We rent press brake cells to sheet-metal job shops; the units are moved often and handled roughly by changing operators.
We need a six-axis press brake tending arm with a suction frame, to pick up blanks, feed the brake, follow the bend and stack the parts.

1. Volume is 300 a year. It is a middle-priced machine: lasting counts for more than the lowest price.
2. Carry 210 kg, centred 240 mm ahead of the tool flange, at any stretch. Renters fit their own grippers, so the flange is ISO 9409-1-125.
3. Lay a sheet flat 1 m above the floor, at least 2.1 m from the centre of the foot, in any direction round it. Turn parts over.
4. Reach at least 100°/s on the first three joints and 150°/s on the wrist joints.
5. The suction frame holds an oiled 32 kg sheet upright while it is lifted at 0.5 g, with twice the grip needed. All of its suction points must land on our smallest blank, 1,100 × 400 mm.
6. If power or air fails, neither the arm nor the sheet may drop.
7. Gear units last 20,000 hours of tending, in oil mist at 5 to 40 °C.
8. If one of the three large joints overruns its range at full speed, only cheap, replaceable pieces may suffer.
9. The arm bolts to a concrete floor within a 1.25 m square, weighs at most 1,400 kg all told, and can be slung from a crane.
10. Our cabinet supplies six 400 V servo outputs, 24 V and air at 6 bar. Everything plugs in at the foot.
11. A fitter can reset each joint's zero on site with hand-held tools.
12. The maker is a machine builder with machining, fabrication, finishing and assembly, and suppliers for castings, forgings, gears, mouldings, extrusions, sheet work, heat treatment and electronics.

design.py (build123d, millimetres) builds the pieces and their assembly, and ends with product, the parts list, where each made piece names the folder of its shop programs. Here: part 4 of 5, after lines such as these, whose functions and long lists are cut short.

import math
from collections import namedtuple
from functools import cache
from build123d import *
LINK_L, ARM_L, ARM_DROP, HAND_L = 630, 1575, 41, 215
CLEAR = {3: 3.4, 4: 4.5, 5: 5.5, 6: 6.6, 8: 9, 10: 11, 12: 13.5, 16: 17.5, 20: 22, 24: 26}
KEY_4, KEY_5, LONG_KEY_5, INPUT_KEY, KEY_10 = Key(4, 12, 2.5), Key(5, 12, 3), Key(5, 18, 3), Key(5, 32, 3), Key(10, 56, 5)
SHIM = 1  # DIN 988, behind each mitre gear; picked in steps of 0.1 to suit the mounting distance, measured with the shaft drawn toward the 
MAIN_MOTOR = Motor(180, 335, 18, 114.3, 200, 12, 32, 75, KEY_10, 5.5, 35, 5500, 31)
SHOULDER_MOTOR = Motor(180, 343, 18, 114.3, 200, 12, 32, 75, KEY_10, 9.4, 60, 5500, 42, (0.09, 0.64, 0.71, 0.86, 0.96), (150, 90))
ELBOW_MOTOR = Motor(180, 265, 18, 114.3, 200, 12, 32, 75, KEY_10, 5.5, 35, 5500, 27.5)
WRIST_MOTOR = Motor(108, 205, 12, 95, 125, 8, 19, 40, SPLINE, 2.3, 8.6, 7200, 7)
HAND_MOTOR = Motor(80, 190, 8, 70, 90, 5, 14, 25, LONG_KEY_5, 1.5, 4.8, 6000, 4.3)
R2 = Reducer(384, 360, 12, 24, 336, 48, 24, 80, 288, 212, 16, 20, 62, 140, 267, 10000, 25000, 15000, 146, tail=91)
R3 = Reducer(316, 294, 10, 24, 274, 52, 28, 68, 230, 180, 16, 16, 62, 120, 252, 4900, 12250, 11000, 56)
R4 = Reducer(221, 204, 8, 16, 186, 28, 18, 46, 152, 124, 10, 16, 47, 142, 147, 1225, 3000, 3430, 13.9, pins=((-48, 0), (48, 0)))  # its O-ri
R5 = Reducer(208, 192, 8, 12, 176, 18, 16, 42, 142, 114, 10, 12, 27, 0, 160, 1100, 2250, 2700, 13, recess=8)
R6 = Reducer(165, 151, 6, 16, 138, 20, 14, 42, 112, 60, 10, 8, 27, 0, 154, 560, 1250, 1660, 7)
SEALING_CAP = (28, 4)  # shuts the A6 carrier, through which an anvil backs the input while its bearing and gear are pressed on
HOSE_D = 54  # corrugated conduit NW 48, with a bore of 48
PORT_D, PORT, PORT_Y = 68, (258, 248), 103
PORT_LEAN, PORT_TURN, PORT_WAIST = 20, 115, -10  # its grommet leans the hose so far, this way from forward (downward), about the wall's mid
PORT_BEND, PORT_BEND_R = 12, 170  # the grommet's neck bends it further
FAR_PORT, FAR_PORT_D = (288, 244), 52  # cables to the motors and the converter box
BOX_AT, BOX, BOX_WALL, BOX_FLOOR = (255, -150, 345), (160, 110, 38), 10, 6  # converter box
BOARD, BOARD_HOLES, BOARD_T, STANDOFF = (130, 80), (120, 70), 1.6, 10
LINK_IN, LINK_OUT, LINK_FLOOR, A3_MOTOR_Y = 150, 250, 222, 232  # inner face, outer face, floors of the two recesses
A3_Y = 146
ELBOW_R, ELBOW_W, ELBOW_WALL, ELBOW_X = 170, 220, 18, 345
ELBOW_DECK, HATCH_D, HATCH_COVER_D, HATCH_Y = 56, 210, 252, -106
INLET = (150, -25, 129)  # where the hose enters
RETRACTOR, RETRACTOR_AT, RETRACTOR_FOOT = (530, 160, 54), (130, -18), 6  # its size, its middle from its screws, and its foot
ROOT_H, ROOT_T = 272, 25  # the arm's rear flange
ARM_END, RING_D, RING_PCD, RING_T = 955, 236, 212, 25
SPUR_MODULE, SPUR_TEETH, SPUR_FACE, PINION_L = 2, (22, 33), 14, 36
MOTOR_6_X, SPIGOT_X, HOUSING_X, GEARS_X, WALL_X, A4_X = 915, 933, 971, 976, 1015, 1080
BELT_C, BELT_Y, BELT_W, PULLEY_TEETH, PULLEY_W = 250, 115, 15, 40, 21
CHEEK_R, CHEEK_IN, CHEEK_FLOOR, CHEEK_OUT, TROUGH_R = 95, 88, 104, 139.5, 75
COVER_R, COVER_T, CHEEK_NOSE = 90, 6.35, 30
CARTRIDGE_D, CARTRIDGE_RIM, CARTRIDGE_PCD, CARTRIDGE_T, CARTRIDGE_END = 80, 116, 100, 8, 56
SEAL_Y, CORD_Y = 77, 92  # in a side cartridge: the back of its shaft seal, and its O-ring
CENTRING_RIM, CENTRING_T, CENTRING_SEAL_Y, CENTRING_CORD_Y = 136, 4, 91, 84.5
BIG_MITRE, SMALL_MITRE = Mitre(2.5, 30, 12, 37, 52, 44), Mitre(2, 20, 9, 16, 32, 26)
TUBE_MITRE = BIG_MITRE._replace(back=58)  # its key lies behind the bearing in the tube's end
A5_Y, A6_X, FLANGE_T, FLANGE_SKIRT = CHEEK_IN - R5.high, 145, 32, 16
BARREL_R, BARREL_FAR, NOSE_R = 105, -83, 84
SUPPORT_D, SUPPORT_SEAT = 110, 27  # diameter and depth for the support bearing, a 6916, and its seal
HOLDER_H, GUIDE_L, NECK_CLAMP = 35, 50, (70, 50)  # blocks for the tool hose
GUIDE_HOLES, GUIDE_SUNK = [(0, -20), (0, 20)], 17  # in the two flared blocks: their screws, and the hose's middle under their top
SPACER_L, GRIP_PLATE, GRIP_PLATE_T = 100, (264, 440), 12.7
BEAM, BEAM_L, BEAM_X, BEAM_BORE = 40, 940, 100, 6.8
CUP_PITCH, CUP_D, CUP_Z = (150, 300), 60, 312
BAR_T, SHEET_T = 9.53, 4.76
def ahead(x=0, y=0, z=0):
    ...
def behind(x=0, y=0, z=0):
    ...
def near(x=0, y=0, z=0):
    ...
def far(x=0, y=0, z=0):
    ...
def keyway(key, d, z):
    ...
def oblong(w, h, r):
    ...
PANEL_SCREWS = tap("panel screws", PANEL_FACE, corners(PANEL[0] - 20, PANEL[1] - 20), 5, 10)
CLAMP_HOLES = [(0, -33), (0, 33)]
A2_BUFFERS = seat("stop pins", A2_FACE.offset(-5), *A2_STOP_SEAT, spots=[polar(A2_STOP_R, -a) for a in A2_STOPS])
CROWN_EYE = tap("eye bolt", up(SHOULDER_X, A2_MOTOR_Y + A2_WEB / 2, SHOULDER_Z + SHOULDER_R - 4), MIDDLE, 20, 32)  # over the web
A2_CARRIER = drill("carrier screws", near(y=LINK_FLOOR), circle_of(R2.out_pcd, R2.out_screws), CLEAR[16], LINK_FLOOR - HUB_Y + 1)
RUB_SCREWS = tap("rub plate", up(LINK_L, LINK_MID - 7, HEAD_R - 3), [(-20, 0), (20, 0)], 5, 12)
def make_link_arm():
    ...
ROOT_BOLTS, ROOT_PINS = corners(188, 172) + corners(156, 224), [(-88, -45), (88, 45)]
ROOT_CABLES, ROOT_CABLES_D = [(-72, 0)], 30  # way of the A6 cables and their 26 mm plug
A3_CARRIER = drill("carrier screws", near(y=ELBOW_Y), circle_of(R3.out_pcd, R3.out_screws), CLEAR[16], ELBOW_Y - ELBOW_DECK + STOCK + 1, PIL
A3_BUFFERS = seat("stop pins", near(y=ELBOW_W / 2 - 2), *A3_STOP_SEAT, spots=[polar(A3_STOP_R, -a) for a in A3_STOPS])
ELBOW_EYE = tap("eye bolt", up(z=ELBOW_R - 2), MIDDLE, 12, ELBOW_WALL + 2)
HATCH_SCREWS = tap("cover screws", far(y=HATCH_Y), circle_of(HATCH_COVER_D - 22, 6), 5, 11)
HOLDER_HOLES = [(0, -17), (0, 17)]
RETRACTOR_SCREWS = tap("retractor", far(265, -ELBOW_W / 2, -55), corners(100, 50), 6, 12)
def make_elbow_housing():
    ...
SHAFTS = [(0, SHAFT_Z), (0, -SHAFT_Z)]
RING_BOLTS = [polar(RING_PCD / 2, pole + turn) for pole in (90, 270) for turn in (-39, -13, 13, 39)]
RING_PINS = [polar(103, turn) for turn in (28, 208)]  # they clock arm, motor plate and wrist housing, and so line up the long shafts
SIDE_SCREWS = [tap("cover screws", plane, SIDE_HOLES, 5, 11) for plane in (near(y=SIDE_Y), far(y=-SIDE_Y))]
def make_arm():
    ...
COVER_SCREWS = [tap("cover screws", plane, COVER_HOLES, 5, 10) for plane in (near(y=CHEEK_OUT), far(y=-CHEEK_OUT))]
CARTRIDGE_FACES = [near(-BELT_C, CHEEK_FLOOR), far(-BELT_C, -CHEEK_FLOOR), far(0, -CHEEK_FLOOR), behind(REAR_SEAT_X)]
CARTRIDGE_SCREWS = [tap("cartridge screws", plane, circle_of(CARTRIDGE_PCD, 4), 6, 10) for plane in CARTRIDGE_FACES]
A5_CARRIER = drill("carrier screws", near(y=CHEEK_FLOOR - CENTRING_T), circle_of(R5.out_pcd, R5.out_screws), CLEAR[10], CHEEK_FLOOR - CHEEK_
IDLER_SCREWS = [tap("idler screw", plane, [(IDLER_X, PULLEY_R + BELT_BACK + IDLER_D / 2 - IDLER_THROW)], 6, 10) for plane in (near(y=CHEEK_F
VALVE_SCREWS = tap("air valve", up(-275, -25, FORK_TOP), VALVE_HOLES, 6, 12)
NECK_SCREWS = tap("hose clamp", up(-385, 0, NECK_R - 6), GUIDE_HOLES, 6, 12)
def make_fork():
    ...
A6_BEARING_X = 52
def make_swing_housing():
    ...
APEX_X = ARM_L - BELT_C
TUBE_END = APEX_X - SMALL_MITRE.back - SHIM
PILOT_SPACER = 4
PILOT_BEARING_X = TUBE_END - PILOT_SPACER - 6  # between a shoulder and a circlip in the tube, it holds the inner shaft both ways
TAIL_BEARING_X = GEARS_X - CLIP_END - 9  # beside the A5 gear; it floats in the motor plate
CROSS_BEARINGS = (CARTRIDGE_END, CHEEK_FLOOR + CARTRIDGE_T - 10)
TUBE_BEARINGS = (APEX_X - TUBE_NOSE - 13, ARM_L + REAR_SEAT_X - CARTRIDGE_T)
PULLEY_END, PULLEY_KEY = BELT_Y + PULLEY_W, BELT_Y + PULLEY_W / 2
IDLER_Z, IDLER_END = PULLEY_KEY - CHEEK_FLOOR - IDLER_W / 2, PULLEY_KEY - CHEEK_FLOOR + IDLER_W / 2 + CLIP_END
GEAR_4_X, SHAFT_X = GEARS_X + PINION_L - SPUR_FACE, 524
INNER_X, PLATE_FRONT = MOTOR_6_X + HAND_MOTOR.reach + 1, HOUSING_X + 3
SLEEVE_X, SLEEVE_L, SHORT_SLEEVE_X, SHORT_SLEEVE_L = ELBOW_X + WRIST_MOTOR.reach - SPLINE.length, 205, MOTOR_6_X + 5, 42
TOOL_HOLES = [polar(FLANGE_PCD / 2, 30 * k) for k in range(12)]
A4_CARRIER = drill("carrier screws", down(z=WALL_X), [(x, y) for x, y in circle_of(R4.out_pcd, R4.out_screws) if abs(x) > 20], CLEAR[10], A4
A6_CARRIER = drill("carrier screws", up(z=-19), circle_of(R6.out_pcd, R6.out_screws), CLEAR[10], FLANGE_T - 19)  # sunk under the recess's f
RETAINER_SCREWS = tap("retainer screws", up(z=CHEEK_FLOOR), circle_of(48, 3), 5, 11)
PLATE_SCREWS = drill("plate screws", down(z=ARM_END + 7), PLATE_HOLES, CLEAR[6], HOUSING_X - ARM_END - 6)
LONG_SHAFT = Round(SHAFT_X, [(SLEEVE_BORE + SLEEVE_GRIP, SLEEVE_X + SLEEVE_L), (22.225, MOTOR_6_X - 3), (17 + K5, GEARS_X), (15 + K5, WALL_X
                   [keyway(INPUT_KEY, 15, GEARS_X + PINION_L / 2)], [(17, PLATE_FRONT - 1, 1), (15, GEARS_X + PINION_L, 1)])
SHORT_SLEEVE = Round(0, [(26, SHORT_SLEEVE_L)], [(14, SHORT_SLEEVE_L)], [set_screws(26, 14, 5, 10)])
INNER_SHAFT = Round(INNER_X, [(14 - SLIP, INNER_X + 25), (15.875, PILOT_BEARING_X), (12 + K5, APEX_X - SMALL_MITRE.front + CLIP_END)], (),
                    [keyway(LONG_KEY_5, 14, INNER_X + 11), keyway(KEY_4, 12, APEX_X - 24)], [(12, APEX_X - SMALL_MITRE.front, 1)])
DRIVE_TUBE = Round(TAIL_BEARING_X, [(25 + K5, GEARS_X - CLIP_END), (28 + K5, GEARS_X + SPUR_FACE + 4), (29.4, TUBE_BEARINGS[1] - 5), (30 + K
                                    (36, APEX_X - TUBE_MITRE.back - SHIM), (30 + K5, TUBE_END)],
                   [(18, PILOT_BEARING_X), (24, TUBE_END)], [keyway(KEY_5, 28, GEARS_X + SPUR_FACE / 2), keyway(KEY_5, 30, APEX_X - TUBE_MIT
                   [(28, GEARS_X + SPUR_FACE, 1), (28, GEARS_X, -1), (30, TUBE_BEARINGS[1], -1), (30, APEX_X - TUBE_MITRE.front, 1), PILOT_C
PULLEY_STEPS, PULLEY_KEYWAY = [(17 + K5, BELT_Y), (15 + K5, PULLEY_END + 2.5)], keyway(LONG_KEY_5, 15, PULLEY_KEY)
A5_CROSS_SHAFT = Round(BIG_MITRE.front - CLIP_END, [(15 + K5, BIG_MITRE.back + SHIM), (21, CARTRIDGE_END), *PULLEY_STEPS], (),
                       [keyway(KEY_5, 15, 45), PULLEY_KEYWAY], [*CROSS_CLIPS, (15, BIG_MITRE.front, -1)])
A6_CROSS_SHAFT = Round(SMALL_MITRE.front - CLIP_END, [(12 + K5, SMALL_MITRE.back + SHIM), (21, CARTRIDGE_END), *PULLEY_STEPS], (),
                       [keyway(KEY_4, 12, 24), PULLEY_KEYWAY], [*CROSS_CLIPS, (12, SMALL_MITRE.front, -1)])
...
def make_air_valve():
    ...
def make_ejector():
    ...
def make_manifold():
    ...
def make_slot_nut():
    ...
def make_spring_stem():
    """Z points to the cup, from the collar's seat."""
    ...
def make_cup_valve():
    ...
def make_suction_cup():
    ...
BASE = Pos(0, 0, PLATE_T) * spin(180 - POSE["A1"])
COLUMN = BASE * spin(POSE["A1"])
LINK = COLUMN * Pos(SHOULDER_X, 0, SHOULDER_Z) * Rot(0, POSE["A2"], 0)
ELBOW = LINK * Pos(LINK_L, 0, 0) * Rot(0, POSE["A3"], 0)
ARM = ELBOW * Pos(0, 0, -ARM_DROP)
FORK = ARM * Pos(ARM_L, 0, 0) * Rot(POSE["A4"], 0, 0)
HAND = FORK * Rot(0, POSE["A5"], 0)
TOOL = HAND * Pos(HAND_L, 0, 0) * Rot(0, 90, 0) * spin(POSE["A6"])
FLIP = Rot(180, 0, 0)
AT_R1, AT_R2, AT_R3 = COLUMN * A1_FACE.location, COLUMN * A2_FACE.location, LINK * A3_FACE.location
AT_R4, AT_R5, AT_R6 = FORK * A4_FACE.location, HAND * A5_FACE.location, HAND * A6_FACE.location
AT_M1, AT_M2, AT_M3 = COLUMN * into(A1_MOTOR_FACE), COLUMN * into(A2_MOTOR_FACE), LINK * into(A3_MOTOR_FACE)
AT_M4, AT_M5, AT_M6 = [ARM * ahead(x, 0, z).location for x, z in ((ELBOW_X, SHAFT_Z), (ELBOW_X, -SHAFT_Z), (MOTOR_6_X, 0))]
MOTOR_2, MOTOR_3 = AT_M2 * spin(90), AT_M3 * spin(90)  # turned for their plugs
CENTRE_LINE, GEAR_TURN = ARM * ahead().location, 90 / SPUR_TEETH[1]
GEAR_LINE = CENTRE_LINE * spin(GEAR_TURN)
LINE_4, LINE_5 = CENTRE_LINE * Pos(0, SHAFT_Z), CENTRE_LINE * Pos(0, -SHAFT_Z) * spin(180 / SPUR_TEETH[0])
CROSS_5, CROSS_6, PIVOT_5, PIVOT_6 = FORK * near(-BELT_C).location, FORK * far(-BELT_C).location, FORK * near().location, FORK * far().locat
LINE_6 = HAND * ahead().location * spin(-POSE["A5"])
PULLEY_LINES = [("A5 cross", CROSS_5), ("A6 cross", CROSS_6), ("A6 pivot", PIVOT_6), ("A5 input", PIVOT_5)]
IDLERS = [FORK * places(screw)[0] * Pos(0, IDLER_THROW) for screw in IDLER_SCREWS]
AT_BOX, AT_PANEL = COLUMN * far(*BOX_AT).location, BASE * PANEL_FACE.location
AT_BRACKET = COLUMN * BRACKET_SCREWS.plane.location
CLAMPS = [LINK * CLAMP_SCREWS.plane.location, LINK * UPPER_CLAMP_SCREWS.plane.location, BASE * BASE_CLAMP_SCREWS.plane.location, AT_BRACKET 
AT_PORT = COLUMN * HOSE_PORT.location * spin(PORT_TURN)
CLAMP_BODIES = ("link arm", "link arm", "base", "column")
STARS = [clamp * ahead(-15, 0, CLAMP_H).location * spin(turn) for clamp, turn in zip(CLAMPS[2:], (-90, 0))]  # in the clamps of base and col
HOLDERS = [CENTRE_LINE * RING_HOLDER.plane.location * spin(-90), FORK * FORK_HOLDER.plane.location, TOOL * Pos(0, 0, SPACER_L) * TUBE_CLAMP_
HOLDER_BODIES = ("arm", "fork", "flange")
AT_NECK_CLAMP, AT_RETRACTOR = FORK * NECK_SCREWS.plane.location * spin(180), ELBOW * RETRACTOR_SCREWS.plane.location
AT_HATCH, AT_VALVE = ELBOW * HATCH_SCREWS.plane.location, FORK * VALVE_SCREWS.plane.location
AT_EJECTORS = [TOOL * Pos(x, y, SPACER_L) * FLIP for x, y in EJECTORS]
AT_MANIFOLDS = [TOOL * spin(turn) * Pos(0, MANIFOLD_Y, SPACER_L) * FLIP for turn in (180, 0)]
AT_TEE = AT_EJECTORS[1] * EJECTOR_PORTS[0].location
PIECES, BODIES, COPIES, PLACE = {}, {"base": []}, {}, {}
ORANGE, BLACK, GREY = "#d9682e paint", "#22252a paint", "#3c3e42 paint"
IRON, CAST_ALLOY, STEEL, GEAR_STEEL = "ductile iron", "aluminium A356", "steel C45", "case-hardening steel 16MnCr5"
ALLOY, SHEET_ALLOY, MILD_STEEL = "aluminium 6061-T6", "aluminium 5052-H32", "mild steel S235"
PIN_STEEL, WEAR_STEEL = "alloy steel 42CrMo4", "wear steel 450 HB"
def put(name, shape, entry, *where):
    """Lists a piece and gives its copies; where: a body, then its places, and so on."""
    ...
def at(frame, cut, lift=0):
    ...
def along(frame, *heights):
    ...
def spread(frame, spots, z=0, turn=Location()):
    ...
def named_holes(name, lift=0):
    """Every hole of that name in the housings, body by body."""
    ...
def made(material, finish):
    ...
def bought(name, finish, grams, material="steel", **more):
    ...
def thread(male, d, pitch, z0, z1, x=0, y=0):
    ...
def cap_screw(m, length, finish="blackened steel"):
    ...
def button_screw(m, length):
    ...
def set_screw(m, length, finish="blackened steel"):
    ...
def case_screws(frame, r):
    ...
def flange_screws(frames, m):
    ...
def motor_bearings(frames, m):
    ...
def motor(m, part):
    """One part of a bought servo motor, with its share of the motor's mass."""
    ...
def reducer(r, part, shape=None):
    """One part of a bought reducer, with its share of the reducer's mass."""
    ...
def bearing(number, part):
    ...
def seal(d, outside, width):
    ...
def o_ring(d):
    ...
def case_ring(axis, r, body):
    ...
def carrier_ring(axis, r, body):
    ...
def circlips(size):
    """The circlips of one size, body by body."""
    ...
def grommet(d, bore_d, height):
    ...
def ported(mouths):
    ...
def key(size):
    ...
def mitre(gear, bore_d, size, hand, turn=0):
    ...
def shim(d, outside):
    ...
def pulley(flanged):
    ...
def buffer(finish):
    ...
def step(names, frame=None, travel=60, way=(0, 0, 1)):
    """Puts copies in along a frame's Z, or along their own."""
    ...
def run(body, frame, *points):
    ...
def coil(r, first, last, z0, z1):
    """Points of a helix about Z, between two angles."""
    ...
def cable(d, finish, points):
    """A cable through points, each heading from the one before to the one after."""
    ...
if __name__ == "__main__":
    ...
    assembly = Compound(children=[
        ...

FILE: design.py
        *put("A2 case screw", *cap_screw(12, 45), "column", case_screws(AT_R2, R2)),  # A2 case screw
        *put("A2 carrier screw", *cap_screw(16, 55, ORANGE), "link arm", at(LINK, A2_CARRIER)),  # A2 carrier screw
        *put("A2 case ring", *case_ring("A2", R2, "column")),  # A2 case ring
        *put("A2 carrier ring", *carrier_ring("A2", R2, "link arm")),  # A2 carrier ring
        *put("Input seal", *seal(60, 80, 8), "column", along(AT_M2, 8), "link arm", along(AT_M3, 8)),  # Input seal
        *put("Link arm", make_link_arm(), made(IRON, ORANGE), "link arm", LINK),  # Link arm
        *put("Rub plate", make_rub_plate(), made(SHEET_ALLOY, "aluminium"), "link arm", LINK * RUB_SCREWS.plane.location),  # Rub plate
        *put("Clamp half", make_clamp_half(), bought(f"half of a hose clamp DIN 3015, {HOSE_D} mm", "white plastic", 45, "PP"),
             *[item for body, clamp in zip(CLAMP_BODIES, CLAMPS) for item in (body, [clamp, clamp * Pos(0, 0, 2 * CLAMP_H) * FLIP])]),  # Clamp half
        *put("Clamp plate", plate(oblong(30, 86, 4), 3, (CLEAR[6], CLAMP_HOLES)), bought(f"cover plate of a hose clamp DIN 3015, {HOSE_D} mm", "zinc steel", 58),
             *[item for body, clamp in zip(CLAMP_BODIES, CLAMPS) for item in (body, along(clamp, 2 * CLAMP_H))]),  # Clamp plate
        *put("Clamp screw", *cap_screw(6, 80), *[item for body, clamp in zip(CLAMP_BODIES, CLAMPS) for item in (body, spread(clamp, CLAMP_HOLES, 2 * CLAMP_H + 3))]),  # Clamp screw
        *put("Cable star", make_cable_star(), bought(f"slit rubber cable star for a {HOSE_D} mm clamp, twelve lines", "black rubber", 36, "rubber NBR"), "base", STARS[0], "column", STARS[1]),  # Cable star
        *put("Clamp bracket", make_clamp_bracket(), made(ALLOY, "black anodised aluminium"), "column", AT_BRACKET),  # Clamp bracket
        *put("Bracket screw", *cap_screw(8, 35), "column", at(AT_BRACKET, BRACKET_HOLES)),  # Bracket screw

        *put("A3 reducer case", *reducer(R3, "case"), "link arm", AT_R3),  # A3 reducer case
        *put("A3 main bearing", *reducer(R3, "bearing"), "link arm", along(AT_R3, *main_bearings(R3)[1])),  # A3 main bearing
        *put("A3 reducer carrier", *reducer(R3, "carrier"), "arm", ELBOW * far(y=A3_Y).location),  # A3 reducer carrier
        *put("A3 reducer input", *reducer(R3, "input", make_main_input(R3, A3_Y - A3_MOTOR_Y)), "A3 rotor", AT_R3),  # A3 reducer input
        *put("A3 case screw", *cap_screw(10, 45), "link arm", case_screws(AT_R3, R3)),  # A3 case screw
        *put("A3 carrier screw", *cap_screw(16, 45), "arm", spread(ELBOW * far(y=ELBOW_DECK).location, A3_CARRIER.spots)),  # A3 carrier screw
        *put("A3 case ring", *case_ring("A3", R3, "link arm")),  # A3 case ring
        *put("A3 carrier ring", *carrier_ring("A3", R3, "arm")),  # A3 carrier ring
        *put("Elbow motor housing", *motor(ELBOW_MOTOR, "housing"), "link arm", MOTOR_3),  # Elbow motor housing
        *put("Elbow motor stator", *motor(ELBOW_MOTOR, "stator"), "link arm", MOTOR_3),  # Elbow motor stator
        *put("Elbow motor bearing", *motor(ELBOW_MOTOR, "bearing"), "link arm", motor_bearings([MOTOR_3], ELBOW_MOTOR)),  # Elbow motor bearing
        *put("Elbow motor brake", *motor(ELBOW_MOTOR, "brake"), "link arm", MOTOR_3),  # Elbow motor brake
        *put("Elbow motor resolver", *motor(ELBOW_MOTOR, "resolver"), "link arm", MOTOR_3),  # Elbow motor resolver
        *put("Elbow motor rotor", *motor(ELBOW_MOTOR, "rotor"), "A3 rotor", AT_M3),  # Elbow motor rotor

        *put("A3 motor screw", *cap_screw(12, 35), "link arm", flange_screws([AT_M3], ELBOW_MOTOR)),  # A3 motor screw
        *put("Elbow housing", make_elbow_housing(), made(IRON, ORANGE), "arm", ELBOW),  # Elbow housing
        *put("Elbow cover", make_elbow_cover(), made(SHEET_ALLOY, ORANGE), "arm", AT_HATCH),  # Elbow cover
        *put("Tool gland", make_fitting(16, 19, 25, AIR_D), bought("cable gland M16 x 1.5 for 4.5 to 10 mm", "chrome", 20, "brass", threads=[thread(True, 16, 1.5, 0, -8)]), "arm", at(AT_HATCH, TOOL_GLANDS)),  # Tool gland
        *put("Hose grommet", *grommet(PORT_D, HOSE_D, 24), "arm", ELBOW * Pos(*INLET)),  # Hose grommet
        *put("Angled hose grommet", make_angled_grommet(), bought(f"split rubber grommet for a {PORT_D} mm hole, gripping {HOSE_D} mm, with a neck that bends to {PORT_LEAN + PORT_BEND} degrees", "grey rubber", 59, "rubber NBR"), "column", AT_PORT),  # Angled hose grommet
        *put("Stop pin", make_stop_pin(), made(PIN_STEEL, "steel"), "column", at(COLUMN, A2_BUFFERS)),  # Stop pin
        *put("Elbow stop pin", make_elbow_stop_pin(), made(PIN_STEEL, "steel"), "arm", at(ELBOW, A3_BUFFERS)),  # Elbow stop pin
        *put("Stop buffer", *buffer("black rubber"), "column", at(COLUMN, A2_BUFFERS)),  # Stop buffer
        *put("Elbow buffer", *buffer("#d9682e rubber"), "arm", at(ELBOW, A3_BUFFERS)),  # Elbow buffer
        *put("Crown plug", *set_screw(20, 20, ORANGE), "column", at(COLUMN, CROWN_EYE)),  # Crown plug
        *put("Elbow plug", *set_screw(12, 12, ORANGE), "arm", at(ELBOW, ELBOW_EYE)),  # Elbow plug
        *put("Blanking screw", *set_screw(8, 10, ORANGE), *named_holes("fixture screws")),  # Blanking screw

        *put("Arm", make_arm(), made(CAST_ALLOY, ORANGE), "arm", ARM),  # Arm
        *put("Arm washer", ring(24, 13, 0, 2.5), {"bought": "ISO7089 M12", "finish": ORANGE}, "arm", spread(CENTRE_LINE, ROOT_BOLTS, ELBOW_X + ROOT_T)),  # Arm washer
        *put("Arm screw", *cap_screw(12, 50, ORANGE), "arm", spread(CENTRE_LINE, ROOT_BOLTS, ELBOW_X + ROOT_T + 2.5)),  # Arm screw
        *put("Root bush", ring(ROOT_CABLES_D, 17, 0, ROOT_T - 5), bought("split rubber grommet bush for a 30 mm bore, gripping two cables", "black rubber", 12, "rubber NBR"),
             "arm", spread(CENTRE_LINE, ROOT_CABLES, ELBOW_X)),  # Root bush
        *put("Dowel", make_dowel(10, 28), {"bought": "ISO2338 10x28"}, "arm", spread(CENTRE_LINE, ROOT_PINS, ELBOW_X - 14),
             "flange", spread(TOOL, TOOL_HOLES[:1], -10) + spread(TOOL, GRIPPER_PINS, SPACER_L - 17), "arm", spread(CENTRE_LINE, R4.pins, A4_X - R4.high - 14)),  # Dowel
        *put("Ring pin", make_dowel(8, 40), {"bought": "ISO2338 8x40"}, "arm", spread(CENTRE_LINE, RING_PINS, ARM_END - 12)),  # Ring pin
        *put("Arm cover", make_arm_cover(), made(SHEET_ALLOY, BLACK), "arm", [ARM * screws.plane.location for screws in SIDE_SCREWS]),  # Arm cover
        *put("Wrist motor housing", *motor(WRIST_MOTOR, "housing"), "arm", [AT_M4, AT_M5]),  # Wrist motor housing
        *put("Wrist motor stator", *motor(WRIST_MOTOR, "stator"), "arm", [AT_M4, AT_M5]),  # Wrist motor stator
        *put("Wrist motor bearing", *motor(WRIST_MOTOR, "bearing"), "arm", motor_bearings([AT_M4, AT_M5], WRIST_MOTOR)),  # Wrist motor bearing
        *put("Wrist motor brake", *motor(WRIST_MOTOR, "brake"), "arm", [AT_M4, AT_M5]),  # Wrist motor brake
        *put("Wrist motor resolver", *motor(WRIST_MOTOR, "resolver"), "arm", [AT_M4, AT_M5]),  # Wrist motor resolver
        *put("Wrist motor rotor", *motor(WRIST_MOTOR, "rotor"), "A4 rotor", AT_M4, "A5 rotor", along(LINE_5, ELBOW_X)),  # Wrist motor rotor
        *put("Wrist motor screw", *cap_screw(8, 25), "arm", flange_screws([AT_M4, AT_M5], WRIST_MOTOR)),  # Wrist motor screw
        *put("Sleeve", make_sleeve(), made(STEEL, "blackened steel"), "A4 rotor", along(LINE_4, SLEEVE_X), "A5 rotor", along(LINE_5, SLEEVE_X)),  # Sleeve
        *put("Long shaft", make_long_shaft(), made(STEEL, "steel"), "A4 rotor", LINE_4, "A5 rotor", LINE_5),  # Long shaft
        *put("Pinion key", *key(INPUT_KEY), "A4 rotor", at(LINE_4, LONG_SHAFT.cuts[0]), "A5 rotor", at(LINE_5, LONG_SHAFT.cuts[0])),  # Pinion key
        *put("Wrist pinion", make_wrist_pinion(), made(GEAR_STEEL, "steel"), "A4 rotor", LINE_4 * Pos(0, 0, GEARS_X + PINION_L) * FLIP, "A5 rotor", along(LINE_5, GEARS_X)),  # Wrist pinion
        *put("Motor plate", make_motor_plate(), made(ALLOY, ORANGE), "arm", CENTRE_LINE),  # Motor plate
        *put("Plate screw", *cap_screw(6, 20), "arm", at(CENTRE_LINE, PLATE_SCREWS)),  # Plate screw
        *put("Wrist washer", ring(20, 10.5, 0, 2), {"bought": "ISO7089 M10", "finish": ORANGE}, "arm", spread(CENTRE_LINE, RING_BOLTS, ARM_END - RING_T, FLIP)),  # Wrist washer
        *put("Wrist screw", *cap_screw(10, 65, ORANGE), "arm", spread(CENTRE_LINE, RING_BOLTS, ARM_END - RING_T - 2, FLIP)),  # Wrist screw
        *put("Shaft seal", *seal(17, 30, 7), "arm", spread(CENTRE_LINE, SHAFTS, MOTOR_6_X + 1), "fork", [line * Pos(0, 0, SEAL_Y) * FLIP for line in (CROSS_5, CROSS_6, PIVOT_6)]),  # Shaft seal
        *put("Shaft bearing inner ring", *bearing(6903, "inner"), "A4 rotor", along(LINE_4, PLATE_FRONT - 8), "A5 rotor", along(LINE_5, PLATE_FRONT - 8)),  # Shaft bearing inner ring
        *put("Shaft bearing outer ring", *bearing(6903, "outer"), "arm", spread(CENTRE_LINE, SHAFTS, PLATE_FRONT - 8)),  # Shaft bearing outer ring
        *put("Tip bearing inner ring", *bearing(6901, "inner"), "A4 rotor", along(LINE_4, WALL_X), "A5 rotor", along(LINE_5, WALL_X)),  # Tip bearing inner ring
        *put("Tip bearing outer ring", *bearing(6901, "outer"), "arm", spread(CENTRE_LINE, SHAFTS, WALL_X)),  # Tip bearing outer ring
        *put("Hand motor housing", *motor(HAND_MOTOR, "housing"), "arm", AT_M6),  # Hand motor housing
        *put("Hand motor stator", *motor(HAND_MOTOR, "stator"), "arm", AT_M6),  # Hand motor stator
        *put("Hand motor bearing", *motor(HAND_MOTOR, "bearing"), "arm", motor_bearings([AT_M6], HAND_MOTOR)),  # Hand motor bearing
        *put("Hand motor brake", *motor(HAND_MOTOR, "brake"), "arm", AT_M6),  # Hand motor brake
        *put("Hand motor resolver", *motor(HAND_MOTOR, "resolver"), "arm", AT_M6),  # Hand motor resolver
        *put("Hand motor rotor", *motor(HAND_MOTOR, "rotor"), "A6 rotor", AT_M6),  # Hand motor rotor
        *put("Hand motor screw", *cap_screw(5, 16), "arm", flange_screws([AT_M6], HAND_MOTOR)),  # Hand motor screw
        *put("Short sleeve", make_short_sleeve(), made(STEEL, "blackened steel"), "A6 rotor", along(CENTRE_LINE, SHORT_SLEEVE_X)),  # Short sleeve
        *put("Sleeve set screw", *set_screw(5, 6), "A6 rotor", at(PLACE["Short sleeve-1"], SHORT_SLEEVE.cuts[0])),  # Sleeve set screw
        *put("Inner shaft", make_inner_shaft(), made(STEEL, "steel"), "A6 rotor", CENTRE_LINE),  # Inner shaft
        *put("Inner shaft key", *key(LONG_KEY_5), "A6 rotor", at(CENTRE_LINE, INNER_SHAFT.cuts[0])),  # Inner shaft key

        *put("Wrist housing", make_wrist_housing(), made(ALLOY, ORANGE), "arm", CENTRE_LINE),  # Wrist housing
        *put("A4 seal", *seal(45, 60, 7), "arm", along(CENTRE_LINE, WALL_X + 9)),  # A4 seal
        *put("A4 reducer case", *reducer(R4, "case"), "fork", AT_R4),  # A4 reducer case
        *put("A4 main bearing", *reducer(R4, "bearing"), "fork", along(AT_R4, *main_bearings(R4)[1])),  # A4 main bearing
        *put("A4 reducer carrier", *reducer(R4, "carrier"), "arm", ARM * behind(A4_X).location),  # A4 reducer carrier
        *put("A4 reducer input", *reducer(R4, "input", make_a4_input()), "A4 input", GEAR_LINE * Pos(0, 0, A4_X) * FLIP),  # A4 reducer input
        *put("A4 case screw", *cap_screw(8, 40), "fork", case_screws(AT_R4, R4)),  # A4 case screw
        *put("A4 carrier washer", ring(20, 10.5, 0, 2), {"bought": "ISO7089 M10"}, "arm", at(CENTRE_LINE, A4_CARRIER)),  # A4 carrier washer
        *put("A4 carrier screw", *cap_screw(10, 35), "arm", at(CENTRE_LINE, A4_CARRIER, 2)),  # A4 carrier screw
        *put("A4 case ring", *case_ring("A4", R4, "fork")),  # A4 case ring
        *put("A4 carrier ring", *carrier_ring("A4", R4, "arm")),  # A4 carrier ring
        *put("A4 gear", make_a4_gear(), made(GEAR_STEEL, "steel"), "A4 input", along(GEAR_LINE, GEAR_4_X)),  # A4 gear
        *put("A4 gear key", *key(KEY_5), "A4 input", at(GEAR_LINE, keyway(KEY_5, A4_GEAR.bore, GEAR_4_X + SPUR_FACE / 2))),  # A4 gear key
        *put("A5 gear", make_a5_gear(), made(GEAR_STEEL, "steel"), "A5 tube", along(GEAR_LINE, GEARS_X)),  # A5 gear
        *put("Drive tube", make_drive_tube(), made(STEEL, "steel"), "A5 tube", GEAR_LINE),  # Drive tube
        *put("Tube key", *key(KEY_5), "A5 tube", [at(GEAR_LINE, cut)[0] for cut in DRIVE_TUBE.cuts]),  # Tube key
        *put("Tail bearing inner ring", *bearing(6905, "inner"), "A5 tube", along(CENTRE_LINE, TAIL_BEARING_X)),  # Tail bearing inner ring
        *put("Tail bearing outer ring", *bearing(6905, "outer"), "arm", along(CENTRE_LINE, TAIL_BEARING_X)),  # Tail bearing outer ring
        *put("Pilot bearing inner ring", *bearing(6901, "inner"), "A6 rotor", along(CENTRE_LINE, PILOT_BEARING_X)),  # Pilot bearing inner ring
        *put("Pilot bearing outer ring", *bearing(6901, "outer"), "A5 tube", along(CENTRE_LINE, PILOT_BEARING_X)),  # Pilot bearing outer ring
        *put("Pilot spacer", ring(15, 12.1, 0, PILOT_SPACER), bought("ground spacer ring 12 x 15 x 4", "steel", 2), "A6 rotor", along(CENTRE_LINE, TUBE_END - PILOT_SPACER)),  # Pilot spacer
        *put("Thrust shim", *shim(12, 18), "A6 rotor", along(CENTRE_LINE, TUBE_END), "A6 cross", along(CROSS_6, SMALL_MITRE.back),
             "A6 pivot", along(PIVOT_6, SMALL_MITRE.back), "A6 input", along(LINE_6, SMALL_MITRE.back)),  # Thrust shim
        *put("Tube shim", *shim(30, 42), "A5 tube", along(CENTRE_LINE, APEX_X - TUBE_MITRE.back - SHIM)),  # Tube shim
        *put("Cross shim", *shim(15, 21), "A5 cross", along(CROSS_5, BIG_MITRE.back)),  # Cross shim

        *put("Fork", make_fork(), made(CAST_ALLOY, ORANGE), "fork", FORK),  # Fork
        *put("Rear cartridge", make_rear_cartridge(), made(ALLOY, "aluminium"), "fork", FORK * CARTRIDGE_FACES[3].location),  # Rear cartridge
        *put("Side cartridge", make_side_cartridge(), made(ALLOY, "aluminium"), "fork", [FORK * plane.location for plane in CARTRIDGE_FACES[:2]]),  # Side cartridge
        *put("Pivot cartridge", make_pivot_cartridge(), made(STEEL, "steel"), "fork", FORK * CARTRIDGE_FACES[2].location),  # Pivot cartridge
        *put("Centring hub", make_centring_hub(), made(STEEL, "steel"), "fork", PIVOT_5),  # Centring hub
        *put("Cartridge ring", *o_ring(cord_floor(SIDE_CARTRIDGE)), "fork", along(CROSS_5, CORD_Y) + along(CROSS_6, CORD_Y) + along(PIVOT_5, CENTRING_CORD_Y)),  # Cartridge ring
        *put("Hub seal", *seal(22, 35, 7), "fork", PIVOT_5 * Pos(0, 0, CENTRING_SEAL_Y) * FLIP),  # Hub seal
        *put("Cartridge screw", *button_screw(6, 16), "fork", [place for screws in CARTRIDGE_SCREWS for place in at(FORK, screws, CARTRIDGE_T)]),  # Cartridge screw
        *put("Tube bearing inner ring", *bearing(6006, "inner"), "A5 tube", along(CENTRE_LINE, *TUBE_BEARINGS)),  # Tube bearing inner ring
        *put("Tube bearing outer ring", *bearing(6006, "outer"), "fork", along(CENTRE_LINE, *TUBE_BEARINGS)),  # Tube bearing outer ring
        *put("Cross bearing inner ring", *bearing(6003, "inner"), "A5 cross", along(CROSS_5, *CROSS_BEARINGS), "A6 cross", along(CROSS_6, *CROSS_BEARINGS),
             "A6 pivot", along(PIVOT_6, *CROSS_BEARINGS), "A5 input", along(PIVOT_5, CHEEK_FLOOR - 10)),  # Cross bearing inner ring
        *put("Cross bearing outer ring", *bearing(6003, "outer"), "fork", [PLACE[copy] for copy in COPIES["Cross bearing inner ring"]]),  # Cross bearing outer ring
        *put("A5 cross shaft", make_a5_cross_shaft(), made(STEEL, "steel"), "A5 cross", CROSS_5),  # A5 cross shaft
        *put("A6 cross shaft", make_a6_cross_shaft(), made(STEEL, "steel"), "A6 cross", CROSS_6, "A6 pivot", PIVOT_6),  # A6 cross shaft
        *put("Pulley shaft", make_pulley_shaft(), made(STEEL, "steel"), "A5 input", PIVOT_5),  # Pulley shaft
        *put("Tube mitre gear", *mitre(TUBE_MITRE, 30, KEY_5, "left", GEAR_TURN), "A5 tube", GEAR_LINE * Pos(0, 0, APEX_X) * FLIP),  # Tube mitre gear
        *put("Cross mitre gear", *mitre(BIG_MITRE, 15, KEY_5, "right"), "A5 cross", CROSS_5),  # Cross mitre gear
        *put("Small mitre gear", *mitre(SMALL_MITRE, 12, KEY_4, "left"), "A6 rotor", CENTRE_LINE * Pos(0, 0, APEX_X) * FLIP, "A6 pivot", PIVOT_6),  # Small mitre gear
        *put("Mating mitre gear", *mitre(SMALL_MITRE, 12, KEY_4, "right"), "A6 cross", CROSS_6, "A6 input", LINE_6),  # Mating mitre gear
        *put("Mitre key", *key(KEY_4), "A6 rotor", at(CENTRE_LINE, INNER_SHAFT.cuts[1]), "A6 cross", at(CROSS_6, A6_CROSS_SHAFT.cuts[0]),
             "A6 pivot", at(PIVOT_6, A6_CROSS_SHAFT.cuts[0]), "A6 input", at(LINE_6, A6_CROSS_SHAFT.cuts[0])),  # Mitre key
        *put("A5 key", *key(KEY_5), "A5 cross", at(CROSS_5, A5_CROSS_SHAFT.cuts[0])),  # A5 key
        *put("Input key", *key(INPUT_KEY), "A5 input", at(PIVOT_5, PULLEY_SHAFT.cuts[0])),  # Input key
        *put("Pulley key", *key(LONG_KEY_5), *[item for body, line in PULLEY_LINES for item in (body, at(line, PULLEY_KEYWAY))]),  # Pulley key
        *put("Pulley", *pulley(True), "A5 cross", along(CROSS_5, BELT_Y), "A6 cross", along(CROSS_6, BELT_Y)),  # Pulley
        *put("Plain pulley", *pulley(False), "A6 pivot", along(PIVOT_6, BELT_Y), "A5 input", along(PIVOT_5, BELT_Y)),  # Plain pulley
        *put("Idler eccentric", make_idler_eccentric(), made(STEEL, "steel"), "fork", IDLERS),  # Idler eccentric
        *put("Idler inner ring", *bearing(6805, "inner"), "fork", [idler * Pos(0, 0, IDLER_Z) for idler in IDLERS]),  # Idler inner ring
        *put("Idler outer ring", *bearing(6805, "outer"), "A5 idler", along(IDLERS[0], IDLER_Z), "A6 idler", along(IDLERS[1], IDLER_Z)),  # Idler outer ring
        *put("Idler screw", *button_screw(6, 40), "fork", [at(FORK, screw, IDLER_END)[0] for screw in IDLER_SCREWS]),  # Idler screw
        *put("Bearing retainer", make_bearing_retainer(), made(SHEET_ALLOY, "aluminium"), "fork", PIVOT_5 * RETAINER_SCREWS.plane.location),  # Bearing retainer
        *put("Retainer screw", *button_screw(5, 14), "fork", at(PIVOT_5, RETAINER_SCREWS, SHEET_T)),  # Retainer screw
        *put("Belt", make_belt(), bought("timing belt round-tooth 5 mm, 15 wide, endless, 700 long, 140 teeth, high-power grade", "black rubber", 36, "rubber", flexible=True),
             "fork", [line * Pos(-BELT_C / 2, 0, PULLEY_KEY) for line in (PIVOT_5, PIVOT_6)]),  # Belt
        *put("Wrist cover", make_wrist_cover(), made(SHEET_ALLOY, BLACK), "fork", [FORK * screws.plane.location for screws in COVER_SCREWS]),  # Wrist cover
        *put("Air valve", make_air_valve(), bought("solenoid valve 3/2, open at rest, 24 V 2 W, G1/4", "#3a3c48 plastic", 380, "aluminium", threads=ported(VALVE_PORTS)), "fork", AT_VALVE),  # Air valve
        *put("Valve screw", *cap_screw(6, 55), "fork", at(FORK, VALVE_SCREWS, VALVE_H)),  # Valve screw
        *put("Retractor", make_retractor(), bought("hose retractor for 21 mm conduit, stroke 700, pull 40 N, with inlet clamp and outlet bush", "black plastic", 2800, "PA6"), "arm", AT_RETRACTOR),  # Retractor
        *put("Retractor screw", *button_screw(6, 16), "arm", at(ELBOW, RETRACTOR_SCREWS, RETRACTOR_FOOT + 2)),  # Retractor screw
        *put("Hose guide", make_fairlead(GUIDE_L, HOLDER_H, TOOL_HOSE_D + 2), bought("sliding hose guide, 23 mm, flared, with steel screw sleeves", "#8c2a30 plastic", 110, "PP"), "arm", HOLDERS[0]),  # Hose guide
        *put("Neck clamp", make_fairlead(*NECK_CLAMP, TOOL_HOSE_D), bought("split hose clamp, 21 mm, flared, with steel screw sleeves", "#c8323a plastic", 240, "PP"), "fork", AT_NECK_CLAMP),  # Neck clamp
        *put("Neck screw", *cap_screw(6, 60), "fork", at(FORK, NECK_SCREWS, NECK_CLAMP[1])),  # Neck screw
        *put("Hose holder", make_hose_holder(), bought("split hose clamp, 16 mm, with steel screw sleeves, red", "#c8323a plastic", 30, "PP"), "fork", HOLDERS[1]),  # Hose holder
        *put("Tube clamp", make_hose_holder(), bought("split hose clamp, 16 mm, with steel screw sleeves, black", "black plastic", 30, "PP"), "flange", HOLDERS[2]),  # Tube clamp
        *put("Holder screw", *cap_screw(6, 45), *[item for body, holder, holes in zip(HOLDER_BODIES, HOLDERS, (GUIDE_HOLES, HOLDER_HOLES, HOLDER_HOLES))
                                                  for item in (body, spread(holder, holes, HOLDER_H))]),  # Holder screw

        *put("Swing housing", make_swing_housing(), made(CAST_ALLOY, ORANGE), "hand", HAND),  # Swing housing
        *put("Support bearing inner ring", *bearing(6916, "inner"), "fork", along(PIVOT_6, -BARREL_FAR - SUPPORT_SEAT)),  # Support bearing inner ring
        *put("Support bearing outer ring", *bearing(6916, "outer"), "hand", along(PIVOT_6, -BARREL_FAR - SUPPORT_SEAT)),  # Support bearing outer ring
        *put("Support seal", *seal(CARTRIDGE_D, SUPPORT_D, 10), "hand", PIVOT_6 * Pos(0, 0, -BARREL_FAR) * FLIP),  # Support seal
        *put("A5 reducer case", *reducer(R5, "case"), "hand", AT_R5),  # A5 reducer case
        *put("A5 main bearing", *reducer(R5, "bearing"), "hand", along(AT_R5, *main_bearings(R5)[1])),  # A5 main bearing
        *put("A5 reducer carrier", *reducer(R5, "carrier"), "fork", along(PIVOT_5, A5_Y)),  # A5 reducer carrier
        *put("A5 reducer input", *reducer(R5, "input", make_a5_input()), "A5 input", along(PIVOT_5, A5_Y)),  # A5 reducer input
        *put("A5 case screw", *cap_screw(8, 35), "hand", case_screws(AT_R5, R5)),  # A5 case screw
        *put("A5 carrier screw", *cap_screw(10, 30), "fork", at(FORK, A5_CARRIER, CENTRING_T)),  # A5 carrier screw
        *put("A5 case ring", *case_ring("A5", R5, "hand")),  # A5 case ring
        *put("A6 reducer case", *reducer(R6, "case"), "hand", AT_R6),  # A6 reducer case
        *put("A6 main bearing", *reducer(R6, "bearing"), "hand", along(AT_R6, *main_bearings(R6)[1])),  # A6 main bearing
        *put("A6 reducer carrier", *reducer(R6, "carrier"), "flange", along(TOOL, A6_X - HAND_L)),  # A6 reducer carrier
        *put("A6 reducer input", *reducer(R6, "input", make_a6_input()), "A6 input", along(LINE_6, A6_X)),  # A6 reducer input
        *put("Sealing cap", make_sealing_cap(), bought("end cap seal {} x {}, steel shell in nitrile".format(*SEALING_CAP), "black rubber", 4, "rubber NBR"),
             "flange", along(TOOL, A6_X - HAND_L + R6.high)),  # Sealing cap
        *put("A6 case screw", *cap_screw(6, 30), "hand", case_screws(AT_R6, R6)),  # A6 case screw
        *put("A6 carrier screw", *cap_screw(10, 25), "flange", at(TOOL, A6_CARRIER)),  # A6 carrier screw
        *put("A6 case ring", *case_ring("A6", R6, "hand")),  # A6 case ring
        *put("Input bearing inner ring", *bearing(6005, "inner"), "A6 input", along(LINE_6, A6_BEARING_X)),  # Input bearing inner ring
        *put("Input bearing outer ring", *bearing(6005, "outer"), "hand", along(LINE_6, A6_BEARING_X)),  # Input bearing outer ring
        *put("Tool flange", make_tool_flange(), made(STEEL, "blackened steel"), "flange", TOOL),  # Tool flange

        *put("Cover screw", *button_screw(5, 14),
             "base", at(BASE, PANEL_SCREWS, COVER_T), "column", at(AT_BOX, LID_SCREWS, SHEET_T), "link arm", at(LINK, RUB_SCREWS, SHEET_T),
             "arm", at(ELBOW, HATCH_SCREWS, SHEET_T) + [place for screws in SIDE_SCREWS for place in at(ARM, screws, SHEET_T)],
             "fork", [place for screws in COVER_SCREWS for place in at(FORK, screws, COVER_T)]),  # Cover screw
        *put("Oil plug", make_oil_plug(), bought("screw plug DIN 906 M16 x 1.5, with magnet", "zinc steel", 12, threads=[thread(True, 16, 1.5, 0, -10)]), *named_holes("oil plug")),  # Oil plug
        *put("Gauge cartridge", make_gauge_cartridge(), bought("zeroing gauge cartridge M8 x 1, with cap", "zinc steel", 8, threads=[thread(True, 8, 1, 0, -9)]), *named_holes("gauge cartridge", 1.2)),  # Gauge cartridge
        *put("Circlip 12", *circlips(12)),  # Circlip 12
        *put("Circlip 15", *circlips(15)),  # Circlip 15
        *put("Circlip 17", *circlips(17)),  # Circlip 17

        *put("Circlip 24", *circlips(24)),  # Circlip 24
        *put("Circlip 25", *circlips(25)),  # Circlip 25
        *put("Circlip 28", *circlips(28)),  # Circlip 28
        *put("Circlip 30", *circlips(30)),  # Circlip 30
        *put("Circlip 42", *circlips(42)),  # Circlip 42

        *put("Gripper spacer", make_gripper_spacer(), made(ALLOY, "aluminium"), "flange", TOOL),  # Gripper spacer
        *put("Gripper plate", make_gripper_plate(), made(SHEET_ALLOY, "aluminium"), "flange", along(TOOL, SPACER_L)),  # Gripper plate
        *put("Gripper screw", *cap_screw(10, 130), "flange", spread(TOOL, TOOL_HOLES[1::2], SPACER_L + GRIP_PLATE_T)),  # Gripper screw
        *put("Beam", make_beam(), made("aluminium 6063-T6", "aluminium"), "flange", [TOOL * near(x, 0, BAR_Z - BEAM / 2).location for x in (-BEAM_X, BEAM_X)]),  # Beam
        *put("End cap", make_end_cap(), bought("end cap for profile 40 x 40, slot 8, soft", "black plastic", 6, "TPE"),
             "flange", [TOOL * side(x, 0, BAR_Z - BEAM / 2).offset(BEAM_L / 2).location for side in (near, far) for x in (-BEAM_X, BEAM_X)]),  # End cap
        *put("Cross bar", make_cross_bar(), made(SHEET_ALLOY, "aluminium"), "flange", spread(TOOL, [(0, y) for y in BAR_ROWS], BAR_Z)),  # Cross bar
        *put("Slot nut", make_slot_nut(), bought("T-slot nut for profile, slot 8, M8, steel", "zinc steel", 9, threads=[thread(False, 8, 1.25, 0, 5)]),
             "flange", spread(TOOL, BEAM_SCREWS, BAR_Z - BEAM + SLOT_LIP) + spread(TOOL, BAR_SCREWS, BAR_Z - SLOT_LIP, FLIP)),  # Slot nut
        *put("Beam screw", *cap_screw(8, 22), "flange", spread(TOOL, BEAM_SCREWS, SPACER_L, FLIP)),  # Beam screw
        *put("Bar screw", *cap_screw(8, 20), "flange", spread(TOOL, BAR_SCREWS, BAR_Z + BAR_T)),  # Bar screw
        *put("Spring stem", make_spring_stem(), bought("spring plunger for suction cups, M16 x 1.5, G1/4, stroke 50, with tube fitting", "zinc steel", 170,
                                                       threads=[thread(True, 16, 1.5, 0, -25), thread(False, *G14, STEM_L, STEM_L - 13)]), "flange", spread(TOOL, CUPS, BAR_Z + BAR_T)),  # Spring stem
        *put("Stem nut", make_nut(16, 8), {"bought": "ISO4035 M16x1.5"}, "flange", spread(TOOL, CUPS, BAR_Z, FLIP)),  # Stem nut
        *put("Cup valve", make_cup_valve(), bought("vacuum check valve G1/4, shuts tight when its cup is open", "aluminium", 12, "aluminium",
                                                   threads=[thread(True, *G14, 0, -10), thread(False, *G14, CUP_VALVE_H, CUP_VALVE_H - 13)]), "flange", spread(TOOL, CUPS, BAR_Z + BAR_T + STEM_L)),  # Cup valve
        *put("Suction cup", make_suction_cup(), bought("vacuum suction cup 60 mm, bell, nitrile, with tread for oiled sheet, G1/4 male, 150 N pull, 105 N shear on oil", "#3f8fc4 rubber", 35, "rubber NBR",
                                                       threads=[thread(True, *G14, 0, -10)]), "flange", spread(TOOL, CUPS, BAR_Z + BAR_T + STEM_L + CUP_VALVE_H)),  # Suction cup
        *put("Ejector", make_ejector(), bought("compact vacuum ejector with suction, blow-off and non-return valves, silencer and vacuum switch, 24 V 3 W, 6 bar, G1/4", "#c39a3a paint", 450, "aluminium",
                                               threads=ported(EJECTOR_PORTS)), "flange", AT_EJECTORS),  # Ejector
        *put("Ejector screw", *cap_screw(6, 75), "flange", at(TOOL * Pos(0, 0, SPACER_L), EJECTOR_SCREWS, EJECTOR_H)),  # Ejector screw
        *put("Manifold", make_manifold(), bought("push-in manifold, six ports for 10 mm tube", "aluminium", 190, "aluminium"), "flange", AT_MANIFOLDS),  # Manifold
        *put("Manifold screw", *cap_screw(5, 35), "flange", at(TOOL * Pos(0, 0, SPACER_L), MANIFOLD_SCREWS, MANIFOLD_H)),  # Manifold screw
        *put("Air fitting", make_fitting(G14[0], 17, FITTING_H, AIR_D, 7), bought("push-in pneumatic fitting G1/4, 10 mm tube, straight, 10 bar", "nickel", 28, "brass", threads=[thread(True, *G14, 0, -7)]),
             "fork", [AT_VALVE * mouth.location for mouth in VALVE_PORTS], "flange", [AT_EJECTORS[k] * EJECTOR_PORTS[j].location for k, j in ((0, 0), (0, 1), (1, 1))]),  # Air fitting
        *put("Air tee", make_tee(), bought("push-in branch tee G1/4, 10 mm tube, swivelling, 10 bar", "nickel", 40, "brass", threads=[thread(True, *G14, 0, -7)]), "flange", AT_TEE),  # Air tee
    ])

    # ------------------------------------------------------------ harness
    # Rails, all from the cabinet. It holds the fuses, the overload trips and the restart interlock; its two-channel stop circuit removes torque and drops the brakes.
    #   400 V three-phase from six drives, motor connector: one screened 90 C power cable to each motor's large plug.
    #     axis                              A1    A2    A3    A4    A5    A6
    #     winding, N m per A                1.1   1.15  1.25  0.85  0.85  1.0
    #     back EMF at top speed, V          352   356   356   338   354   340
    #     A at the joint's rated torque     20    52    27    8     7     4.5
    #     A at its peak                     44    71    49    20    14    10
    #     four cores of, mm2                4     10    10    1.5   1.5   1.5
    #     which carry, as laid at 40 C, A   30    54    35    11    11    11
    #     The cables of A1 and A2 lie in the open, beside the sleeve; the other four lie in it and in the hose.
    #   24 V, 6 A from the cabinet's brake outputs: a pair in each power cable, 1 A a brake.
    #   24 V, 0.4 A and the data link, data socket: data cable to a socket in the box's lid, and its leads to the converter board's J7, behind which lies its 1 A fuse.
    #   Resolver and thermistor of A1 to A6: one resolver cable from each motor's small plug to a socket in the lid, and its leads to the board's J1 to J6.
    #   24 V, 0.5 A tool supply, three outputs and two inputs, motor connector: tool cable to the air valve, and on to both ejectors' valves and vacuum switches.
    #   Air, 6 bar, air inlet: tube to the valve, the tee and both ejectors; each sucks five cups through a manifold. Air valve and suction valves are open at rest, so a stop drops no sheet.
    #     If the air fails, the non-return valves keep the vacuum; a cup that the sheet leaves open shuts its own valve; a pulse of the blow-off valves lets go.
    #   Earth: the earth screw takes the cabinet's 16 mm2 lead into the base. From the connector's frame a 6 mm2 lead goes to a lug on base, column, link arm and elbow; each power cable has its earth core.
    # Cables that share a hose or a guide are drawn on one centre line
    # From the base's clamp to the column's, 1110 of each line lie loose and greased, and take A1's twist: once round under the deck, up the cable tube and over the well.
    # They are torsion cables, for 180 degrees a metre each way. The ways of A1's cable, of A2's and of all the others
    BASE_WAYS = [run("base", BASE, (12, -99, 90), (-37, -53, 96), (-91, -16, 79), (-101, 40, 44), (-57, 83, 15), (9, 81, 13), (53, 38, 40), (43, -13, 83), (2, -31, 133), (-14, -27, 200)),
                 run("base", BASE, (-22, -95, 40), (-82, -53, 24), (-134, -1, 17), (-140, 73, 13), (-94, 131, 15), (-21, 141, 27), (36, 99, 48), (47, 32, 76), (23, -18, 127), (11, -27, 200)),
                 run("base", BASE, (-17, -97, 74), (-74, -54, 68), (-139, -24, 68), (-173, 39, 64), (-152, 106, 57), (-89, 137, 53), (-23, 112, 53), (7, 51, 72), (6, 9, 129))]
    WELL_WAYS = [run("column", COLUMN, (-22, -22, 260), (-23, -23, 320), (-2, -35, 375), (43, -42, 415), (101, -40, 430), (158, -27, 418)),
                 run("column", COLUMN, (0, -26, 251), (-6, -28, 302), (10, -32, 351), (47, -35, 388), (96, -37, 403), (147, -36, 396)),
                 run("column", COLUMN, (0, 12, 200), (-5, 13, 262), (-6, 10, 325), (16, 7, 381), (62, 3, 414), (120, -2, 418))]
    DUCT_WAY = run("column", COLUMN, (242, 4, 312), (PORT[0], 32, PORT[1] + 30))
    FAR_WAY = run("column", COLUMN, (247, -26, 303), (276, -49, 261), (FAR_PORT[0], -100, FAR_PORT[1]), (FAR_PORT[0], -150, FAR_PORT[1]))
    HOSE_WAY = (run("column", AT_PORT * PORT_AXIS.location, (0, 0, -26)) + run("column", AT_PORT * PORT_MOUTH, (0, 0, -18), (0, 0, 8))
                + run("column", COLUMN, (251, 200, 198), (310, 299, 174), (441, 367, 224)) + run("link arm", LINK, (-10, 353, -41), (123, 305, -81))
                + run("link arm", CLAMPS[0], (-25, 0, CLAMP_H), (25, 0, CLAMP_H)) + run("link arm", CLAMPS[1], (-25, 0, CLAMP_H), (25, 0, CLAMP_H))
                + run("link arm", LINK, (485, 256, 180), (LINK_L, 200, 203), (900, 255, 252))
                + run("arm", ELBOW, (-186, 172, 302), (55, 5, 235)) + run("arm", ELBOW * Pos(*INLET), (0, 0, 35), (0, 0, -20)))
    TO_HAND_MOTOR = run("arm", ARM, (170, -64, 120), (235, -68, 15), (295, *ROOT_CABLES[0]), (ELBOW_X + ROOT_T + 15, *ROOT_CABLES[0]), (560, -25, 0))

    def guide(k):
        return run(HOLDER_BODIES[k], HOLDERS[k], *[(x, 0, HOLDER_H - (14 if k else GUIDE_SUNK)) for x in (-15, 15)])

    # A4 winds up to 650 of the tool hose round the wrist between the two flared blocks; the retractor pays it out and draws it back
    TOOL_HOSE = (run("arm", AT_RETRACTOR, *retractor_way()) + run("arm", ARM, (700, -131, 34), (815, -118, 76), (915, -42, 128), (972, -3, 134)) + guide(0)
                 + run("fork", AT_NECK_CLAMP, *[(x, 0, NECK_CLAMP[1] - GUIDE_SUNK) for x in (60, 0, -12)])
                 + run("fork", FORK, (-363, 0, 128), (-339, -3, 145), (-328, -9, 175), (-312, -15, 201), (-284, -22, 206)))
    # Tube and cable cross A5 and A6 in a loose loop, clamped at both ends; its turns close on the flange and the spacer as A6 winds them up
    TO_GRIPPER = (guide(1) + run("fork", FORK, (-172, 25, 118), (-172, -80, 116), (-178, -172, 75), (-170, -185, -70))
                  + run("flange", TOOL, *coil(140, -60, -420, -45, -5), *coil(140, -480, -600, 22, 74)) + guide(2))

    def terminal(x, y, depth):
        return run("base", AT_PANEL, (x, y, -depth), (0.8 * x, y, -50))

    def inside(line, x, y, depth):
        """From a terminal behind the connector panel, through the line's bore in the base's cable star, across A1 and through its bore in the column's."""
        lower, upper = [run(body, star, *[(*STAR_BORES[line], z) for z in (0, 30)]) for body, star in zip(CLAMP_BODIES[2:], STARS)]
        return terminal(x, y, depth) + lower + BASE_WAYS[min(line, 2)] + WELL_WAYS[min(line, 2)] + upper

    def power_way(axis):
        return inside(axis, PLUG_X - 35 + 14 * axis, 0, PLUG_DEPTH)

    def plug(body, frame, m, k):
        return run(body, frame * motor_plugs(m)[k].location, (0, 0, 45), (0, 0, 0))

    def socket(k):
        """To a socket in the lid, and by its leads to the board."""
        x, y = BOARD_PLUGS[k]
        return run("column", AT_BOX, (x + 15, y - 45, 110), (x, y, 80), (x, y, 62), (x, y, BOX_FLOOR + STANDOFF + BOARD_T))

    def motor_ways(k):
        """For each motor: the harness from the well to where its cable leaves, and the branch to its plug."""
        return [(FAR_WAY, run("column", COLUMN, (215, -300, 250), (70, -375, 320), (20, -395, 570)) + plug("column", AT_M1, MAIN_MOTOR, k)),
                (FAR_WAY, run("column", COLUMN, (290, -262, 282)) + plug("column", MOTOR_2, SHOULDER_MOTOR, k)),
                (DUCT_WAY + HOSE_WAY[:12], run("link arm", LINK, (425, 305, 118), (440, 375, 100), (425, 435, 40)) + plug("link arm", MOTOR_3, ELBOW_MOTOR, k)),
                (DUCT_WAY + HOSE_WAY, run("arm", ARM, (115, -25, 118), (55, -22, 100)) + plug("arm", AT_M4, WRIST_MOTOR, k)),
                (DUCT_WAY + HOSE_WAY, run("arm", ARM, (110, -25, 118), (25, -25, 40)) + plug("arm", AT_M5, WRIST_MOTOR, k)),
                (DUCT_WAY + HOSE_WAY, TO_HAND_MOTOR + plug("arm", AT_M6, HAND_MOTOR, k))]

    def tool_way(k):
        """Up the hose, out through a gland in the elbow cover, and along the arm to the fork."""
        x, y = TOOL_GLANDS.spots[k]
        return DUCT_WAY + HOSE_WAY + run("arm", ELBOW, (115, -32, 76)) + run("arm", AT_HATCH, (x + 14, y + 4, -52), (x, y, -12), (x, y, 28), (x, y, 38)) + run("arm", ELBOW, (80, -176, 8), (118, -156, -9)) + TOOL_HOSE

    def push_in(body, frame, mouth=FITTING_H):
        return run(body, frame, (0, 0, mouth + 18), (0, 0, mouth - 8))

    def fitting(k):
        return push_in("fork" if k < 3 else "flange", PLACE[f"Air fitting-{k}"])

    def tee(k):
        return push_in("flange", AT_TEE * (behind, ahead)[k](z=TEE_H).location)

    def manifold(k, j):
        return push_in("flange", AT_MANIFOLDS[k] * MANIFOLD_PORTS[j].location, 0)

    def switch(k, y):
        return run("flange", AT_EJECTORS[k], (0, y, EJECTOR_H + 30), (0, y, EJECTOR_H + 14))

    def cup_tubes(k, side):
        """From an ejector to its manifold, and from there to five cups."""
        top, cups = BAR_Z + BAR_T + STEM_TOP, sorted((cup for cup in CUPS if cup[1] * side > 0), key=lambda cup: cup[0] / cup[1])
        feed = fitting(4 + k)[::-1] + run("flange", TOOL, (205, EJECTORS[k][1] + 50 * side, 80), (170, 245 * side, 70), (50, 275 * side, 80)) + manifold(k, 0)
        loops = [[(0.7 * x, 188 * side, 0)] if abs(y) < CUP_PITCH[1] else [(0.3 * x, 235 * side, 36), (0.5 * x, 305 * side, 92), (0.85 * x, y - 50 * side, 66)] for x, y in cups]
        return [feed] + [manifold(k, j)[::-1] + run("flange", TOOL, *loop, (x, y, top - 30), (x, y, top)) for j, ((x, y), loop) in enumerate(zip(cups, loops), 1)]

    HOSE, BLUE = "#c9c8c2 plastic", "#2f6fc0 plastic"
    COIL_IN, COIL_OUT = [run("fork", AT_VALVE, (x, -37, 62), (x, -37, VALVE_H / 2 + 15)) for x in (-10, 10)]
    FROM_FRAME = [inside(line, PLUG_X + 46, 0, PLUG_DEPTH) for line in EARTH_LINES]
    EARTH_WAYS = [("base", FROM_FRAME[0][:2] + run("base", BASE, (70, -200, 60), (92, -115, 70))),
                  ("column", FROM_FRAME[0] + run("column", COLUMN, (220, 2, 322), (205, 45, 328), (150, 55, 335), (85, 80, 335))),
                  ("link arm", FROM_FRAME[1] + DUCT_WAY + HOSE_WAY[:12] + run("link arm", LINK, (425, 280, 112), (490, 280, 95))),
                  ("arm", FROM_FRAME[2] + DUCT_WAY + HOSE_WAY + run("arm", ELBOW, (112, -20, 82), (62, 15, 40)))]
    CABLES = [
        cable(HOSE_D, HOSE, WELL_WAYS[2] + run("column", COLUMN, (160, -3, 400))),  # a soft braided sleeve; it is tied at its upper end only, so it turns with the column and takes no twist
        cable(HOSE_D, HOSE, HOSE_WAY),
        *[cable(POWER_D[axis], "black rubber", power_way(axis) + way + branch) for axis, (way, branch) in enumerate(motor_ways(0))],
        *[cable(SIGNAL_D, "black rubber", (branch[:0:-1] if way is FAR_WAY else (way + branch)[:0:-1] + FAR_WAY[2:]) + socket(axis)) for axis, (way, branch) in enumerate(motor_ways(1))],
        cable(SIGNAL_D, "black rubber", inside(DATA_LINE, *SOCKETS.spots[0], 2) + FAR_WAY + socket(6)),
        *[cable(EARTH_D, "#8fb030 plastic", way + run(body, PLACE[lug], (44, 0, 20), (18, 0, 3))) for (body, way), lug in zip(EARTH_WAYS, COPIES["Earth lug"])],
        cable(TOOL_HOSE_D, "black rubber", TOOL_HOSE),
        cable(TOOL_CABLE_D, "black rubber", inside(TOOL_LINE, PLUG_X - 47, 0, PLUG_DEPTH) + tool_way(1) + COIL_IN),
        cable(TOOL_CABLE_D, "black rubber", COIL_OUT[::-1] + run("fork", FORK, (-236, -20, 165), (-268, 45, 135)) + TO_GRIPPER + run("flange", TOOL, (70, 128, 45), (100, 90, -8)) + switch(1, -15)),
        cable(TOOL_CABLE_D, "black rubber", switch(1, 15)[::-1] + run("flange", TOOL, (EJECTORS[0][0], -30, -25)) + switch(0, -15)),
        cable(AIR_D, "black rubber", inside(AIR_LINE, *SOCKETS.spots[1], 8) + tool_way(0) + fitting(1)),
        cable(AIR_D, BLUE, fitting(2)[::-1] + TO_GRIPPER + run("flange", TOOL, (110, 135, 60)) + tee(0)),
        cable(AIR_D, BLUE, tee(1)[::-1] + run("flange", TOOL, (185, -25, 45), (200, -58, 50)) + fitting(3)),
        *[cable(AIR_D, BLUE, way) for k, side in enumerate((-1, 1)) for way in cup_tubes(k, side)],
    ]

    # ------------------------------------------------------------ order of assembly
    # Socket screws go in with thread-locker; the reducers' faces go together dry, and hold three times the standing torque by friction.
    # They are class 12.9 on iron and steel, and 10.9 where they bear on aluminium or screw into it. The preloads suit A356 even as cast: 200 MPa under a washer, 90 in shear.
    #   Arm screws 34 kN and wrist screws 28 kN, on washers of 300 HV: 110 and 128 MPa. A5 carrier screws 35 kN, on the centring hub's rim: 98 MPa, and 3600 N m by friction.
    #   Case screws of A4, A5 and A6: 22, 20 and 12 kN, in threads that strip at 42, 36 and 23.
    #   A4 carrier screws 35 kN, on washers of 300 HV: 160 MPa. That face lies in oil: at a friction of 0.12 it holds 3100 N m, and two dowels back it up.
    # Covers, the box lid, the motor plate and the motors' flanges are bedded in flange sealant. The gear rooms are filled two thirds with synthetic gear oil ISO VG 150.
    # A1 is filled from the well up to its level plug, and drained at the base. A2, A3 and the spur gears have a plug above and one below; A4 and A5 turn the other three up or down.
    LOOSE_SCREWS = iter(COPIES["Cover screw"])

    def cover_screws(count):
        return step(", ".join(next(LOOSE_SCREWS) for _ in range(count)), travel=25)

    def singly(name, travel=40):
        return [step(copy, travel=travel) for copy in COPIES[name]]

    def clip(size, body, k=0, travel=50):
        return step([copy for copy in COPIES[f"Circlip {size}"] if copy in BODIES[body]][k], travel=travel)

    def stretched(copy):
        return {"put": [copy], "in_place": "wound"}
